We keep losing salon trainees and young hairdressers to cheap imports, so I want a proper light pair of hair cutting scissors that wholesalers can sell in several colours. Figure on 20,000 a year, at a factory cost of no more than €14. They get used all day, with wet hair, sweat and disinfectant about, and the owner oils them daily. The edge should last six months between sharpenings.

Keep the pair under 30 g. It has to drop into the usual tool pouch pocket, which takes 160 x 55 x 12 mm with everything fitted. I want at least 35 mm of cutting edge, finger openings of at least 19 x 15 mm, and 60 degrees of opening or more. A normal snip is 5 to 10 N at the thumb, but somebody will squeeze with 30 N and nothing may stay bent. Closing on nothing should take less than 2 N. People hate the clack when scissors shut, so make them shut quietly. The little finger needs somewhere to rest, though some people will want to take that off. Owners should be able to set how tightly the blades run with the small flat screwdriver they already have, and the setting has to stay put.

We're an ordinary cutlery and hand tool firm: we have machining, presses, grinding, heat treatment, welding and polishing in house, and we can buy in castings, forgings, mouldings, turned parts, fasteners, springs, plating, painting and anodising locally.

The designer's answer:

The hand sets the loads. A snip is 5 to 10 N at the thumb and the worst squeeze is 30 N. I put the thumb ring's centre 57.7 mm from the pivot and the finger ring's 61.5 mm, so the worst torque is 30 × 61.5 = 1,850 N mm. The tips are 52 mm out, which gives about 40 mm of edge. The thumb's leverage is 57.7/52 = 1.1 at the tip and about 4.6 where the edge ends near the heel, 12.4 mm from the pivot. Hair caught there at 30 N loads the pivot with 140 + 30 = 170 N.

**Steel where it cuts, aluminium where it is held**

The traditional layout is two stainless forgings, each with its blade and ring in one. The handles I need weigh roughly 10 g together in aluminium. Steel is 2.9 times as dense, so at the same size the handles alone would come to nearly 30 g, which is the whole allowance. Moulded nylon handles would be lighter and cheap. However, I estimate 150 MPa in the slender necks of the shanks at 30 N, and wet glass-filled nylon doesn't carry that safely. So I use steel blades in aluminium handles.

The colours also favour aluminium, because one handle can be anodised in any of them. Die casting would be the cheap way to shape it, but casting alloys anodise badly. I choose 6061 forgings, aged to T6. At 20,000 of each a year the dies pay. Forging asks for one flat parting line, 3 degrees of draft and rounded edges. The faces that must be true are milled afterwards.

Both blades are the same piece, turned over, so one set of tools makes 40,000 a year. They are stainless 420, blanked from strip, drilled while soft, hardened flat to about 54 HRC, then ground. A richer steel would hold its edge longer, but it costs more to buy and to grind.

Each blade has a tang 7.6 mm wide in a milled pocket, with 0.1 mm round it for epoxy. Epoxy alone would leave a daily tool hanging on one bond. So a round aluminium key stands in the pocket, 11 mm behind the pivot, passes through the tang and is staked into a countersink. If key and pocket wall take all the torque over those 11 mm, the key sees 1,850/11 = 168 N, or 24 MPa on its 3 mm section.

The openings are 22 x 17 mm. Their long axes run along the scissors, and the closed pair is 46.4 mm wide. Turned crosswise they would add 5 mm each and reach 56.4 mm, too wide for the pouch. Measured along the scissors, the thumb ring sits 7 mm nearer the pivot than the finger ring, which suits the thumb's shorter reach. Both rings are centred on the blades' sliding plane. A coved step in each shank brings the ring down to that level and clears the other plate.

**Keeping the edges together**

Two flat blades would touch all over and press nowhere in particular, and hair would fold between them. So each inner face is hollow-ground, leaving a ride line a few tenths of a millimetre wide along the edge. Each blade is also bowed 0.35 mm toward the other. Unsprung, the pair touches at the tips and the tang ends and stands 2 × 0.35 × 14.8/66.8 = 0.16 mm apart at the pivot. Drawing that gap shut springs the edges together where they cross. I estimate 2 to 3 N there.

The pivot could be a screw tapped into one blade, but that means a thread in hard steel, and a rigid stack loses its pressure with the first wear. A ball race runs sweetly but costs more. I use a turned stainless bush, pressed into the thumb handle, whose 4.45 mm barrel carries both blades' 4.5 mm holes. The upper blade bears on about 2 mm of it: 170/(4.45 × 2) = 19 MPa.

An M3 screw enters the bush from the finger side. Under its head lie a nylon washer and three conical spring washers, stacked alternately. They have 3 × 0.2 = 0.6 mm of travel, and with the tangs flat they are squeezed 0.35 mm, which is 250 degrees of the screw. I estimate 21 N there, and 13 N after 0.2 mm of wear. The barrel stops short of the washers, so the screw sets the pressure and never bottoms on the bush. A nylon pellet in the thread drags more than the nylon washer does, so working the scissors doesn't turn the screw.

With the tangs drawn flat, the plates measure 8.2 mm over both. With the washers (1.2), the head (1.3) and the bush's flange (1.5) stacked outside, that would be 12.2 mm and miss the pocket. So the flange is flush and the washers and part of the head are sunk, which gives 9.2 mm. The steel stands proud of the aluminium, leaving about 0.34 mm between the plates when the tangs are flat, so the anodising never rubs.

**Shutting softly, and the little finger**

A silicone cap on the thumb ring meets the finger ring and ends the stroke. A plain push-in buffer would be cheaper, but the stop also sets how far the tips overlap, and the errors of key, pivot and forging add up there. So the cap is moulded over a brass stud with an M2 thread. One turn moves it 0.4 mm, which is 0.4 × 52/58.9 = 0.35 mm at the tips. The nominal overlap is 0.7 mm.

The rest is a waisted peg, 15 mm long, screwed into the finger ring. Nickel-plated brass would cost less to turn, but the plating would touch sweaty skin all day, which can bring on a lasting allergy. So the peg is 316L stainless, which releases very little nickel. On its thread alone, 10 N at the end would put about 250 MPa on the 1.85 mm relief. So a 3.2 mm spigot, with a section modulus of 3.22 mm³, seats on the ring and takes the bending, at 10 × 15.6/3.22 = 48 MPa. That needs the stud to pull the seat shut with at least 10 × 15.6/1.6 = 98 N, so a tightening torque has still to be worked out. An O-ring round the spigot is squeezed from 0.8 to 0.6 mm, and its friction keeps the peg from working loose. A slot lets the owner remove it.

**Putting it together**

The bush is pressed into the thumb handle. Each blade is then bonded and staked, the thumb one centred by the bush and the finger one by a pin through both pivot holes. The bumper goes into the thumb ring and the finger half over the bush. Spring washers, nylon washer and screw follow. The tension is set, the bumper is turned to set the tips and fixed with thread lock, and the rest goes in last with its O-ring.

**Against the brief**

- Mass: met, 22 g.
- Pouch: met, 142 x 46.4 x 9.2 mm with the rest on.
- Edge: met, about 40 mm.
- Openings: met, 22 x 17 mm. A bumper stud 3.1 mm long would fill all 2.5 mm of its thread in the ring, but its end would take 0.2 mm from the thumb's opening, 0.6 mm if turned fully in. The thumb presses on that side at every snip and would be rubbed sore. So the stud is 2.2 mm long, which keeps its end below the surface even when turned fully in, but leaves the thread lock only 1.8 mm of thread. Its hold must be proved before release.
- Opening angle: met, 147 degrees.
- 30 N squeeze: to be tested. I estimate that the necks yield near 47 N. They suit endless strokes up to about 20 N, not 30 N.
- Empty closing: to be tested, estimated at 0.8 N.
- Quiet shutting, edge life, resistance to salon wet, and a tension that stays set: to be tested.
- Tension set with a flat screwdriver, removable rest, colours: met.
- €14: not costed. It needs our shop times and suppliers' prices at 20,000 a year. The shared blade, the 420 steel and the plain pivot serve it.

Some weak spots stay open. The thumb half is so light that at working tension it won't fall shut by itself, which is the trade's usual check. The buyer has yet to say whether a setting given in turns of the screw may replace it. The rest holds by only about 1.9 mm of thread, because the ring's wall is thin. If repeated removal wears it, the wall must be thickened there and the stud lengthened to match. A full squeeze on the soft bumper lets the tips close by an estimated 0.35 mm more, which leaves each edge 0.9 − 0.35 − 0.35 = 0.2 mm inside the other blade's back. The blade blank's point is narrower than the strip is thick, which is hard on the punch, so the blank needs spare width there, to be ground off. The pivot isn't sealed and depends on its daily oil. The rest's nickel release still needs testing. The bumper's stud is nickel-plated, and its end lies only 0.7 mm below the surface the thumb presses, so it needs the same test or a nickel-free finish.

design.py (build123d, millimetres) builds the pieces and their assembly, and ends with product, the parts list, where each made piece names the folder of its shop programs. Its other words: bodies: what moves as one, the first standing still; joins: how the copies of a body hold; joints: a tree, each at 0 in the pose drawn; holds_by: the pair that keeps a setting, or hand, or load; flexible: thin and springy; stops: copies that meet at the end of a range; order: each copy with the way it comes from, and how far; show: about six seconds of the product at work; stands: false if it is held, hung or bolted down; set: formed after fitting; yearly: how many are made in a year; spec: the ratings, loads, sizes and flows of such a product; tolerances: datums, sizes and fits that matter, by piece.

FILE: design.py
from math import cos, hypot, radians, tan

from build123d import *


# Both halves are built about the pivot, with the blades' sliding plane at z = 0 and the tips toward -x.
# The thumb half is then turned over.

# Blade
BLADE_T = 2.2
BLADE_L = 52  # pivot to tip
BLADE_W = 9.4  # over the heel
SHOULDER_X, HEEL_X, ROOT_L = -1.6, -6, 4  # ROOT_L: from the edge's end to the foot of the heel
SPINE = [(SHOULDER_X, -BLADE_W / 2), (-30, -2.8), (-BLADE_L, -0.9)]
EDGE = [(-BLADE_L, 0.35), (-30, 2.2), (-12, 3.3)]
CORNER_R = 0.4
EDGE_ANGLE, EDGE_STOCK, EDGE_RUN_OUT_R = 48, 0.2, 5
CROWN_R, CROWN_SLOPE, CROWN_SPAN = 56, 18, 8.5  # the outer face is an arc that rises from above the edge, and flattens by CROWN_SPAN
CROWN_AT, CROWN_SLEW, RUN_OUT_R = Vector(-15.3, 3.8, 0.35), 4.5, 1  # its lowest line, which swings out at the heel
SET, SET_POWER = 0.35, 4  # how far the tip bows toward the other blade from the plane of the tang, and the bow's curve
HOLLOW_R, HOLLOW_Y = 16, -0.2  # the inner face is hollow from the tip to the ride behind the pivot
HOLLOW = [(-53, 0.2), (-46, 0.8), (-38, 1.4), (-30, 1.9), (-20, 2.5), (-12, 2.8), (0, 2.9), (4, 2.6), (7, 0.2)]  # (x, half width): leaves a ride line of 0.2 to 0.6 at the edge
PIVOT_D = 4.5
TANG_W, KEY_X, KEY_HOLE_D, KEY_SINK_D = 7.6, 11, 3, 4.5  # the key's hole is countersunk from the inner face

# Handles
PLATE_W, NOSE_X, PLATE_END = 10.6, -0.4, 13  # the plate's sides are straight from NOSE_X to PLATE_END
PLATE_IN, PLATE_OUT = 0.25, 4.2  # inner and outer face
RING_L, RING_W, RING_T = 22, 17, 4.5
RAMP_FROM, RAMP_TO = 21, 43  # the outer face falls from the plate to the ring's level
OUTER_R, INNER_R = 1, 0.8
DRAFT = 3  # for forging
STEP_AT, STEP_ANGLE, STEP_R = 21, 43, 2  # coved step that clears the other plate
WALL_X, WALL_R = SHOULDER_X + 0.2, 1.5  # rounded front of the pocket's walls
RIM_R, RIM_SHY, RIM_RUN_OUT_R = 1, 0.05, 4  # rounding of the plate's inner edge
BOND, WELL_X, WELL_W = 0.1, 6, 6  # epoxy round the tang, and under it in a well between its two seats
KEY_D, STAKED_Z = KEY_HOLE_D - 0.05, 0.4  # the key as milled, and its end once staked, well below the ride
RECESS_D, RECESS_DEPTH = 6.1, 1.5
FINGER_RING, THUMB_RING = (61.3, 5.2), (54.3, 19.4)
# Outlines from the plate's back edge round the ring: tangent arcs as (radius, degrees turned to the left).
FINGER_ARCS = [(115, 3), (30, 30), (3, -51), (17, 50), (35, -6), (18, -37), (16.5, -42), (6.1, -55),
               (13.2, -52), (18.5, -40), (14.2, -39), (11.9, 75), (26, 37)]
THUMB_ARCS = [(16.5, 45), (165, -9), (18, -35), (14.2, -44), (9.8, -96), (15, -70), (66, -5), (9.2, 76), (33, 26)]

# Spot faces and tapped holes for the finger rest and the bumper
REST_D, REST_PITCH = 2.5, 0.45  # M2.5
STUD_D, STUD_PITCH = 2, 0.4  # M2
SEAT_D = 4.8
REST_AT, REST_ANGLE, REST_WALL = (75.3, 8.2), 21, 3.5
BUMPER_AT, BUMPER_ANGLE, BUMPER_WALL = (58.2, 8.9), -80, 2.5

# Pivot
SCREW_D, SCREW_PITCH, SCREW_L = 3, 0.5, 6  # M3
HEAD_D, HEAD_RIM, HEAD_H = 5.7, 0.3, 1.3
SLOT_W, SLOT_DEPTH, SLOT_ANGLE = 0.8, 0.8, 45
PELLET_D, PELLET_HOLE_D, PELLET_L, PELLET_Z = 1.3, 1.2, 1.2, -4  # nylon thread lock, shut in by the bush
JOURNAL_D = PIVOT_D - 0.05
FLANGE_D = RECESS_D + 0.02  # mean size of the knurl, whose crests are 0.13 tight
BUSH_L = 6.4  # ends short of the washers, so that the screw sets the pressure
WASHER_BORE, WASHER_D, NYLON_T = 3.2, 6, 0.5  # DIN 433 for M3
SPRINGS, SPRING_T, SPRING_H, SPRING_FREE = 3, 0.15, 0.18, 0.35  # conical washers, stacked alternately: sheet, drawn and free height
CHAMFER, EDGE_BREAK = 0.25, 0.15

# Finger rest
REST_L, REST_BASE_D, REST_WAIST_D, REST_END_D = 15, 4.3, 3.5, 5.4
REST_BAND, REST_WAIST_Z, REST_END_BAND, REST_DOME = 1.2, 5.8, 0.7, 0.9
SPIGOT_D, SPIGOT_L, SPIGOT_R = 3.2, 0.6, 0.2  # inside the O-ring; it is screwed down on the handle, sets the squeeze and takes the bending
REST_STUD_L, RELIEF_D, RELIEF_W = 3.3, 1.85, 1.1
REST_SLOT_ANGLE = 20
ORING_BORE, ORING_CORD = 3, 0.8  # squeezed to the spigot's length, it keeps the rest from working loose

# Bumper
COLLAR_D, COLLAR_T = 4.2, 0.5
STAND_OFF = STUD_PITCH  # under the collar: the stud is turned in or out by its cap to set the overlap of the tips
STUD_L, SHANK_D, SHANK_L = 2.2, 1.68, STUD_PITCH  # the rolled thread, under size for the coats, ends one pitch short of the collar
NECK_D, NECK_L, KNOB_D, KNOB_L, KNOB_R = 2.6, 0.6, 3, 1.2, 0.8  # the smooth knob that the cap is moulded over
CAP_D, CAP_H, CAP_R = 4.3, 2.6, 1.7

OPEN = 147  # degrees, until the thumb shank meets the back of the still blade

FAR = 100  # reach of cuts that run right through
TANG_END = KEY_X + TANG_W / 2
RECESS_Z = PLATE_OUT - RECESS_DEPTH
HOLLOW_AXIS = Axis((0, HOLLOW_Y, -HOLLOW_R), (1, 0, 0))
STEP = Rot(0, 0, STEP_ANGLE) * Pos(STEP_AT, 0, 0)
REST_SEAT = Pos(REST_AT) * Rot(0, 0, REST_ANGLE) * Rot(0, 90, 0)
BUMPER_SEAT = Pos(BUMPER_AT) * Rot(0, 0, BUMPER_ANGLE) * Rot(0, 90, 0)
UP, DOWN = (Align.CENTER, Align.CENTER, Align.MIN), (Align.CENTER, Align.CENTER, Align.MAX)


def blade_outline(spine_stock=0):
    """The blank, with grinding stock along the edge."""
    spine = [(x, y - spine_stock) for x, y in SPINE]
    with BuildSketch() as outline:
        with BuildLine():
            ThreePointArc(*spine)
            edge = ThreePointArc(*[(x, y + EDGE_STOCK) for x, y in EDGE])
            Line(spine[-1], edge @ 0)
            root = Line(edge @ 1, edge @ 1 + (edge % 1) * ROOT_L)
            heel = TangentArc(root @ 1, (HEEL_X, BLADE_W / 2), tangent=edge % 1)
            Polyline(heel @ 1, (SHOULDER_X, BLADE_W / 2), (SHOULDER_X, TANG_W / 2), (KEY_X, TANG_W / 2))
            RadiusArc((KEY_X, TANG_W / 2), (KEY_X, -TANG_W / 2), TANG_W / 2)
            Polyline((KEY_X, -TANG_W / 2), (SHOULDER_X, -TANG_W / 2), spine[0])
        make_face()
        corners = outline.vertices().filter_by(lambda v: v.X < -BLADE_L + 1 or HEEL_X - 0.1 < v.X < 0)
        fillet(corners, CORNER_R)
    return outline.sketch


def edge_line():
    """The cutting edge, from beyond the tip to where the bevel runs out at the heel."""
    with BuildLine() as line:
        edge = Edge.make_three_point_arc(*EDGE)
        Line(edge @ 0 - (edge % 0) * 2, edge @ 0)
        add(edge)
        JernArc(edge @ 1, edge % 1, EDGE_RUN_OUT_R, 90)
    return line.wire()


def crown_line():
    along = Vector(1, 0).rotate(Axis.Z, CROWN_SLEW)
    with BuildLine() as line:
        Line(-along * BLADE_L, (0, 0))
        JernArc((0, 0), along, RUN_OUT_R, 90)
    return Pos(CROWN_AT) * line.wire()


def inner_face(x):
    """Height of the inner face: flat on the tang, then bowed more and more, so that the edges meet only where they cross."""
    return SET * ((TANG_END - x) / (TANG_END + BLADE_L) - (min(x, 0) / -BLADE_L) ** SET_POWER)


def hollow_profile():
    """The hollow's radius along its axis; it follows the set."""
    return Edge.make_spline([(x, hypot(HOLLOW_R + inner_face(x), half)) for x, half in HOLLOW])


# The screw draws the tangs flat on each other, which springs the edges together with 2 to 3 N.
# The blades are drawn unsprung, touching at the tips and at the tangs' ends
def make_blade():
    with BuildPart() as blade:
        extrude(blade_outline(), BLADE_T, dir=(0, 0, 1))
        with BuildSketch(Plane.XZ):  # set
            with BuildLine():
                bow = Spline([(x, inner_face(x)) for x in range(0, -BLADE_L - 5, -4)])
                Polyline(bow @ 1, (-FAR, -1), (FAR, -1), (FAR, inner_face(FAR)), bow @ 0)
            make_face()
        extrude(amount=BLADE_W, both=True, mode=Mode.SUBTRACT)
        crown = crown_line()
        with BuildSketch(Plane(crown @ 0, x_dir=(crown % 0).cross(Vector(0, 0, 1)), z_dir=-(crown % 0))):  # crowned outer face
            with BuildLine():
                arc = JernArc((0, 0), Vector(1, 0).rotate(Axis.Z, CROWN_SLOPE), CROWN_R, -CROWN_SPAN)
                Polyline(arc @ 1, ((arc @ 1).X, BLADE_T), (0, BLADE_T), arc @ 0)
            make_face()
        sweep(path=crown, mode=Mode.SUBTRACT)
        edge = edge_line()
        with BuildSketch(Plane(edge @ 0, x_dir=(edge % 0).cross(Vector(0, 0, 1)), z_dir=-(edge % 0))):  # bevel
            run = BLADE_T / tan(radians(EDGE_ANGLE))
            Polygon((-run, -BLADE_T), (1.1 * run, 1.1 * BLADE_T), (-run, 1.1 * BLADE_T), align=None)
        sweep(path=edge, mode=Mode.SUBTRACT)
        with BuildSketch(Plane(HOLLOW_AXIS.position)):  # hollow
            with BuildLine():
                hollow = hollow_profile()
                add(hollow)
                Polyline(hollow @ 1, ((hollow @ 1).X, 0), ((hollow @ 0).X, 0), hollow @ 0)
            make_face()
        revolve(axis=HOLLOW_AXIS, mode=Mode.SUBTRACT)
        Hole(PIVOT_D / 2)
        with Locations(Pos(KEY_X, 0) * Rot(180, 0, 0)):
            CounterSinkHole(KEY_HOLE_D / 2, KEY_SINK_D / 2, counter_sink_angle=90)
    return blade.part


def handle_outline(arcs):
    r = PLATE_W / 2
    with BuildSketch() as outline:
        with BuildLine():
            last = Line((NOSE_X, r), (PLATE_END, r))
            for radius, turn in arcs:
                last = JernArc(last @ 1, last % 1, radius, turn)
            turn = -180 - sum(turn for _, turn in arcs)
            last = JernArc(last @ 1, last % 1, ((last @ 1).Y + r) / (1 - cos(radians(turn))), turn)
            Line(last @ 1, (NOSE_X, -r))
            ThreePointArc((NOSE_X, -r), (NOSE_X - r, 0), (NOSE_X, r))
        make_face()
    return outline.sketch


def rim_line(arcs):
    """The plate's outline, with a run-out at each end."""
    r, outline = PLATE_W / 2, handle_outline(arcs)
    corner = outline.edges().filter_by(GeomType.CIRCLE).sort_by_distance((PLATE_END + 3, -r))[0]
    start, end = corner.vertices().sort_by(Axis.Y)
    with BuildLine() as line:
        JernArc((PLATE_END, r), (1, 0), RIM_RUN_OUT_R, 60)
        Line((PLATE_END, r), (NOSE_X, r))
        ThreePointArc((NOSE_X, r), (NOSE_X - r, 0), (NOSE_X, -r))
        Line((NOSE_X, -r), start)
        arc = TangentArc(start, end, tangent=(1, 0))
        JernArc(end, arc % 1, RIM_RUN_OUT_R, -60)
    return line.wire()


def forging(arcs, ring):
    """A handle as it leaves the dies, which part at z = 0."""
    with BuildPart() as handle:
        for height, parting in ((PLATE_OUT + 1, Plane.XY), (RING_T / 2, -Plane.XY)):
            extrude(handle_outline(arcs), height, dir=parting.z_dir, clean=False)
            walls = handle.faces().filter_by(lambda f: abs(f.normal_at().Z) < 0.01)
            draft(walls, parting, DRAFT)
        with BuildSketch(Plane.XZ):  # outer face
            with BuildLine():
                ramp = Spline((RAMP_FROM, PLATE_OUT), (RAMP_TO, RING_T / 2), tangents=[(1, 0), (1, 0)])
                Polyline(ramp @ 1, (FAR, RING_T / 2), (FAR, FAR), (-FAR, FAR), (-FAR, PLATE_OUT), ramp @ 0)
            make_face()
        extrude(amount=FAR, both=True, mode=Mode.SUBTRACT)
        walls = handle.faces().filter_by(lambda f: abs(f.normal_at().Z) < 0.5)
        fillet(walls.edges() & (handle.faces() - walls).edges(), OUTER_R)
        for z in (-RING_T, 0, RING_T):  # finger opening
            flare = abs(z) * tan(radians(DRAFT))
            with BuildSketch(Plane.XY.offset(z)), Locations(ring):
                Ellipse(RING_L / 2 + flare, RING_W / 2 + flare)
        loft(ruled=True, mode=Mode.SUBTRACT)
        fillet(handle.edges(Select.LAST).filter_by(lambda e: abs(e.center().Z) > RING_T / 2 - 0.01), INNER_R)
    return handle.part


def milled_handle(arcs, ring, seat, thread_d, wall):
    """A forging, milled to take the blade, the pivot, and the finger rest or the bumper."""
    with BuildPart() as handle:
        add(forging(arcs, ring))
        with BuildSketch(Plane(STEP * Rot(90, 0, 0))), Locations((0, PLATE_IN)):  # inner face and step
            RectangleRounded(FAR, FAR, STEP_R, align=(Align.MAX, Align.MAX))
        extrude(amount=FAR, both=True, mode=Mode.SUBTRACT)
        with BuildSketch(Plane.YZ.offset(PLATE_END)), Locations((PLATE_W / 2 + RIM_SHY, PLATE_IN - RIM_SHY)):  # rounded edge of the plate
            Rectangle(RIM_R, RIM_R, align=(Align.MAX, Align.MIN))
            with Locations((-RIM_R, RIM_R)):
                Circle(RIM_R, mode=Mode.SUBTRACT)
        sweep(path=rim_line(arcs), mode=Mode.SUBTRACT)
        with BuildSketch(Plane.XZ):  # the nose lies on the blade
            with BuildLine():
                wall_front = RadiusArc((WALL_X, PLATE_IN + WALL_R), (WALL_X + WALL_R, PLATE_IN), -WALL_R)
                Polyline(wall_front @ 1, (WALL_X + WALL_R, 0), (-PLATE_W, 0), (-PLATE_W, BLADE_T), (WALL_X, BLADE_T), wall_front @ 0)
            make_face()
        extrude(amount=PLATE_W, both=True, mode=Mode.SUBTRACT)
        with BuildSketch():  # pocket for the tang, with its key
            SlotCenterPoint((0, 0), (KEY_X, 0), TANG_W + 2 * BOND)
            with Locations((KEY_X, 0)):
                Circle(KEY_D / 2, mode=Mode.SUBTRACT)
        extrude(amount=BLADE_T, mode=Mode.SUBTRACT)
        with BuildSketch(Plane.XY.offset(BLADE_T)), Locations((WELL_X, 0)):  # well for the epoxy
            SlotOverall(TANG_W, WELL_W, rotation=90)
        extrude(amount=BOND, mode=Mode.SUBTRACT)
        with Locations((0, 0, PLATE_OUT)):
            CounterBoreHole(PIVOT_D / 2, RECESS_D / 2, RECESS_DEPTH)
        with Locations(seat):
            Cylinder(SEAT_D / 2, 2, align=UP, mode=Mode.SUBTRACT)
            Cylinder(thread_d / 2, wall + 1.5, align=DOWN, mode=Mode.SUBTRACT)
    return handle.part


def staked(milled):
    """The key is upset until it fills the tang's hole and countersink."""
    with BuildPart() as handle:
        add(milled)
        with Locations((KEY_X, 0, STAKED_Z)):
            Cylinder(KEY_HOLE_D / 2, STAKED_Z, align=DOWN, mode=Mode.SUBTRACT)
            Cylinder(KEY_HOLE_D / 2, BLADE_T - STAKED_Z, align=UP)
            Cone(KEY_SINK_D / 2 - STAKED_Z, 0, KEY_SINK_D / 2 - STAKED_Z, align=UP)
    return handle.part


def make_finger_handle():
    return staked(milled_handle(FINGER_ARCS, FINGER_RING, REST_SEAT, REST_D, REST_WALL))


def make_thumb_handle():
    return staked(milled_handle(THUMB_ARCS, THUMB_RING, BUMPER_SEAT, STUD_D, BUMPER_WALL))


def make_pivot_bush():
    with BuildPart() as bush:
        Cylinder(FLANGE_D / 2, RECESS_DEPTH, align=UP)
        chamfer(bush.edges().group_by(Axis.Z)[-1], EDGE_BREAK)
        Cylinder(JOURNAL_D / 2, BUSH_L, align=UP)
        chamfer(bush.edges().group_by(Axis.Z)[-1], EDGE_BREAK)
        Hole(SCREW_D / 2)
    return bush.part


def make_tension_screw():
    with BuildPart() as screw:
        with BuildSketch(Plane.XZ):
            with BuildLine():
                dome = TangentArc((0, HEAD_H), (HEAD_D / 2, HEAD_RIM), tangent=(1, 0))
                Polyline(dome @ 1, (HEAD_D / 2, 0), (SCREW_D / 2, 0), (SCREW_D / 2, -SCREW_L), (0, -SCREW_L), dome @ 0)
            make_face()
        revolve()
        with Locations((0, 0, HEAD_H)):
            Box(HEAD_D + 1, SLOT_W, 2 * SLOT_DEPTH, mode=Mode.SUBTRACT)
        with Locations(Plane.YZ.offset(SCREW_D / 2)), Locations((0, PELLET_Z)):
            Hole(PELLET_HOLE_D / 2, PELLET_L)
    return screw.part


def make_lock_pellet():
    """Stands as high as the thread's crests, so that the bush's thread cuts into it and drags."""
    with BuildPart() as pellet:
        with Locations((SCREW_D / 2, 0, 0)):
            Cylinder(PELLET_D / 2, PELLET_L, rotation=(0, 90, 0), align=DOWN)
        Cylinder(SCREW_D / 2, SCREW_D, mode=Mode.INTERSECT)
    return pellet.part


def make_bearing_washer():
    with BuildPart() as washer:
        Cylinder(WASHER_D / 2, NYLON_T, align=UP)
        Hole(WASHER_BORE / 2)
    return washer.part


# Once the tangs lie flat, the stack is still squeezed 0.35 and presses them together with 21 N.
# It keeps 13 N after 0.2 of wear, and can be screwed flat (23 N) without taking a set.
def make_spring_washer():
    with BuildPart() as washer:
        with BuildSketch(Plane.XZ):
            Polygon((WASHER_D / 2, -SPRING_H / 2), (WASHER_D / 2, SPRING_T - SPRING_H / 2),
                    (WASHER_BORE / 2, SPRING_H / 2), (WASHER_BORE / 2, SPRING_H / 2 - SPRING_T), align=None)
        revolve()
    return washer.part


def rest_waist():
    return Edge.make_three_point_arc((REST_BASE_D / 2, REST_BAND), (REST_WAIST_D / 2, REST_WAIST_Z), (REST_END_D / 2, REST_L - REST_DOME - REST_END_BAND))


def rest_dome():
    return Edge.make_tangent_arc((0, REST_L), (1, 0), (REST_END_D / 2, REST_L - REST_DOME))


def make_finger_rest():
    seat, tip = -SPIGOT_L, -SPIGOT_L - REST_STUD_L
    with BuildPart() as rest:
        with BuildSketch(Plane.XZ) as half:
            with BuildLine():
                waist, dome = rest_waist(), rest_dome()
                add([waist, dome])
                Line(waist @ 1, dome @ 1)
                Polyline(dome @ 0, (0, tip), (REST_D / 2, tip), (REST_D / 2, seat - RELIEF_W), (RELIEF_D / 2, seat - RELIEF_W), (RELIEF_D / 2, seat),
                         (SPIGOT_D / 2, seat), (SPIGOT_D / 2, 0), (REST_BASE_D / 2, 0), waist @ 0)
            make_face()
            chamfer(half.vertices().group_by(Axis.Y)[0].sort_by(Axis.X)[-1], CHAMFER)
            fillet(half.vertices().sort_by_distance((SPIGOT_D / 2, 0))[0], SPIGOT_R)
        revolve()
        with Locations((0, 0, REST_L)):
            Box(REST_END_D + 1, SLOT_W, 2 * SLOT_DEPTH, mode=Mode.SUBTRACT)
    return rest.part


def make_bumper_stud():
    knob, top = COLLAR_T + NECK_L, COLLAR_T + NECK_L + KNOB_L
    with BuildPart() as stud:
        with BuildSketch(Plane.XZ) as half:
            Polygon((0, -STUD_L), (STUD_D / 2, -STUD_L), (STUD_D / 2, -SHANK_L), (SHANK_D / 2, -SHANK_L), (SHANK_D / 2, 0), (COLLAR_D / 2, 0), (COLLAR_D / 2, COLLAR_T),
                    (NECK_D / 2, COLLAR_T), (NECK_D / 2, knob), (KNOB_D / 2, knob), (KNOB_D / 2, top), (0, top), align=None)
            chamfer(half.vertices().group_by(Axis.Y)[0].sort_by(Axis.X)[-1], EDGE_BREAK)
            fillet(half.vertices().group_by(Axis.Y)[-1].sort_by(Axis.X)[-1], KNOB_R)
        revolve()
    return stud.part


def make_bumper_cap():
    with BuildPart() as cap:
        Cylinder(CAP_D / 2, CAP_H, align=UP)
        fillet(cap.edges().group_by(Axis.Z)[-1], CAP_R)
        with Locations((0, 0, -COLLAR_T)):
            add(make_bumper_stud(), mode=Mode.SUBTRACT)
    return cap.part


def make_o_ring():
    with BuildPart() as ring:
        Torus((ORING_BORE + ORING_CORD) / 2, ORING_CORD / 2)
    return ring.part


STILL = Pos(0, 0, PLATE_OUT)
MOVING = STILL * Rot(180, 0, 0)
SCREW = STILL * Pos(0, 0, RECESS_Z + SPRINGS * SPRING_H + NYLON_T) * Rot(0, 0, SLOT_ANGLE)
REST, BUMPER = STILL * REST_SEAT * Pos(0, 0, SPIGOT_L), MOVING * BUMPER_SEAT * Pos(0, 0, STAND_OFF)

if __name__ == "__main__":
    blade = make_blade()
    assembly = Compound(children=[
        STILL * make_finger_handle(),  # Finger handle-1
        MOVING * make_thumb_handle(),  # Thumb handle-1
        STILL * blade,  # Blade-1
        MOVING * blade,  # Blade-2
        STILL * Pos(0, 0, -PLATE_OUT) * make_pivot_bush(),  # Pivot bush-1
        *[STILL * Pos(0, 0, RECESS_Z + (i + 0.5) * SPRING_H) * Rot(180 * i, 0, 0) * make_spring_washer() for i in range(SPRINGS)],  # Spring washer
        STILL * Pos(0, 0, RECESS_Z + SPRINGS * SPRING_H) * make_bearing_washer(),  # Bearing washer-1
        SCREW * make_tension_screw(),  # Tension screw-1
        SCREW * Pos(0, 0, PELLET_Z) * make_lock_pellet(),  # Lock pellet-1
        BUMPER * make_bumper_stud(),  # Bumper stud-1
        BUMPER * Pos(0, 0, COLLAR_T) * make_bumper_cap(),  # Bumper cap-1
        REST * Pos(0, 0, -SPIGOT_L / 2) * make_o_ring(),  # O-ring-1
        REST * Rot(0, 0, REST_SLOT_ANGLE) * make_finger_rest(),  # Finger rest-1
    ])


def outward(place):
    return list(Plane(place).z_dir)


def thread(male, d, pitch, place, start, end):
    return [{"male": male, "d": d, "pitch": pitch, "from": list((place * Pos(0, 0, start)).position), "to": list((place * Pos(0, 0, end)).position)}]


RED = "#a3202f anodised aluminium"
STACK = [f"Spring washer-{i + 1}" for i in range(SPRINGS)]
product = {
    "name": "Hairdressing scissors",
    "yearly": 20000,

    "pieces": {
        "Finger handle": {"folder": "finger_handle", "material": "aluminium 6061-T6", "finish": RED, "set": True, "threads": thread(False, REST_D, REST_PITCH, REST_SEAT, 0, -REST_WALL)},
        "Thumb handle": {"folder": "thumb_handle", "material": "aluminium 6061-T6", "finish": RED, "set": True, "threads": thread(False, STUD_D, STUD_PITCH, BUMPER_SEAT, 0, -BUMPER_WALL)},
        "Blade": {"folder": "blade", "material": "stainless steel 420", "finish": "stainless steel"},
        "Pivot bush": {"folder": "pivot_bush", "material": "stainless steel 303", "finish": "stainless steel", "threads": thread(False, SCREW_D, SCREW_PITCH, Pos(), 0, BUSH_L)},
        "Tension screw": {"folder": "tension_screw", "material": "stainless steel 304", "finish": "polished stainless steel", "threads": thread(True, SCREW_D, SCREW_PITCH, Pos(), -1, -SCREW_L)},
        "Bumper stud": {"folder": "bumper_stud", "material": "brass C260", "finish": "nickel", "threads": thread(True, STUD_D, STUD_PITCH, Pos(), -SHANK_L, -STUD_L)},
        "Bumper cap": {"folder": "bumper_cap", "material": "silicone", "finish": "#cbc5bb translucent silicone"},
        "Finger rest": {"folder": "finger_rest", "material": "stainless steel 316L", "finish": "polished stainless steel", "threads": thread(True, REST_D, REST_PITCH, Pos(0, 0, -SPIGOT_L), -RELIEF_W, -REST_STUD_L)},
        "Bearing washer": {"bought": f"nylon washer DIN 433 M3, {WASHER_BORE} x {WASHER_D} x {NYLON_T}", "material": "pa66", "finish": "white nylon", "grams": 0.01},
        "Spring washer": {"bought": f"conical spring washer {WASHER_BORE} x {WASHER_D} x {SPRING_T}, {SPRING_FREE} high when free",
                          "material": "stainless spring steel 301", "finish": "stainless steel", "grams": 0.025, "flexible": True},
        "Lock pellet": {"bought": "nylon thread-locking pellet 1.3 x 1.2", "material": "pa66", "finish": "white nylon", "grams": 0.002},
        "O-ring": {"bought": f"ORING {ORING_BORE}x{ORING_CORD}", "material": "rubber NBR", "finish": "black rubber"},
    },
    "bodies": {
        "finger half": ["Finger handle-1", "Blade-1", *STACK, "Bearing washer-1", "O-ring-1", "Finger rest-1"],
        "thumb half": ["Thumb handle-1", "Blade-2", "Pivot bush-1", "Tension screw-1", "Lock pellet-1", "Bumper stud-1", "Bumper cap-1"],
    },
    "joins": [
        ["Blade-1", "Finger handle-1", "glue"],  # epoxy, which fills the pocket and keeps water out
        ["Blade-2", "Thumb handle-1", "glue"],
        ["Finger handle-1", "Blade-1", "stake"],  # the key carries the torque and holds the tang down
        ["Thumb handle-1", "Blade-2", "stake"],
        ["Pivot bush-1", "Thumb handle-1", "press"],
        ["Lock pellet-1", "Tension screw-1", "press"],
        ["Bumper stud-1", "Thumb handle-1", "glue"],  # thread lock
        ["Bumper cap-1", "Bumper stud-1", "overmould"],
    ],
    "joints": [{"name": "open", "type": "hinge", "on": "finger half", "moves": "thumb half", "at": [0, 0, PLATE_OUT], "axis": [0, 0, -1], "range": [0, OPEN],
                "holds_by": ["Bearing washer-1", "Tension screw-1"]}],  # the spring washers press the tangs together too, and they rub as well
    "stops": [{"joint": "open", "at": 0, "between": ["Bumper cap-1", "Finger handle-1"]},
              {"joint": "open", "at": OPEN, "between": ["Thumb handle-1", "Blade-1"]}],
    "order": [
        {"put": ["Thumb handle-1"]},
        {"put": ["Pivot bush-1"], "from": [0, 0, -1], "travel": 10},
        {"put": ["Blade-2"], "from": [0, 0, 1], "travel": 10},  # the bush centres it while it is bonded and staked
        {"group": "finger half", "steps": [{"put": ["Finger handle-1"]}, {"put": ["Blade-1"], "from": [0, 0, -1], "travel": 10}]},  # on a pin through both pivot holes
        {"group": "bumper", "steps": [{"put": ["Bumper stud-1"]}, {"put": ["Bumper cap-1"], "from": outward(BUMPER), "travel": 8}]},
        {"put": ["@bumper"], "from": outward(BUMPER), "travel": 8},  # adjusted and locked once the halves are paired
        {"put": ["@finger half"], "from": [0, 0, 1], "travel": 15},
        *[{"put": [washer], "from": [0, 0, 1], "travel": 10} for washer in STACK],
        {"put": ["Bearing washer-1"], "from": [0, 0, 1], "travel": 10},
        {"group": "screw", "steps": [{"put": ["Tension screw-1"]}, {"put": ["Lock pellet-1"], "from": list(Plane(SCREW).x_dir), "travel": 5}]},
        {"put": ["@screw"], "from": [0, 0, 1], "travel": 12},
        {"group": "rest", "steps": [{"put": ["Finger rest-1"]}, {"put": ["O-ring-1"], "from": [-v for v in outward(REST)], "travel": 8}]},
        {"put": ["@rest"], "from": outward(REST), "travel": 8},
    ],
    "show": [{"move": {"open": angle}, "seconds": seconds} for angle, seconds in ((75, 1.4), (0, 1.4), (35, 0.8), (0, 0.8), (35, 0.8), (0, 0.8))],
    "tolerances": {"Finger rest": {"datums": [[(REST_D + SPIGOT_D) / 4, 0, -SPIGOT_L]],  # seat and shoulder are turned in one pass
                                   "features": [{"at": [REST_BASE_D / 2 - EDGE_BREAK, 0, 0], "place": 0.03}]}},
    "stands": False,  # worked in the hand
    "spec": {"size": [142, 46.4, 9.2], "grams": 22, "loads": [{"joint": "open", "newtons": 30}]},
}
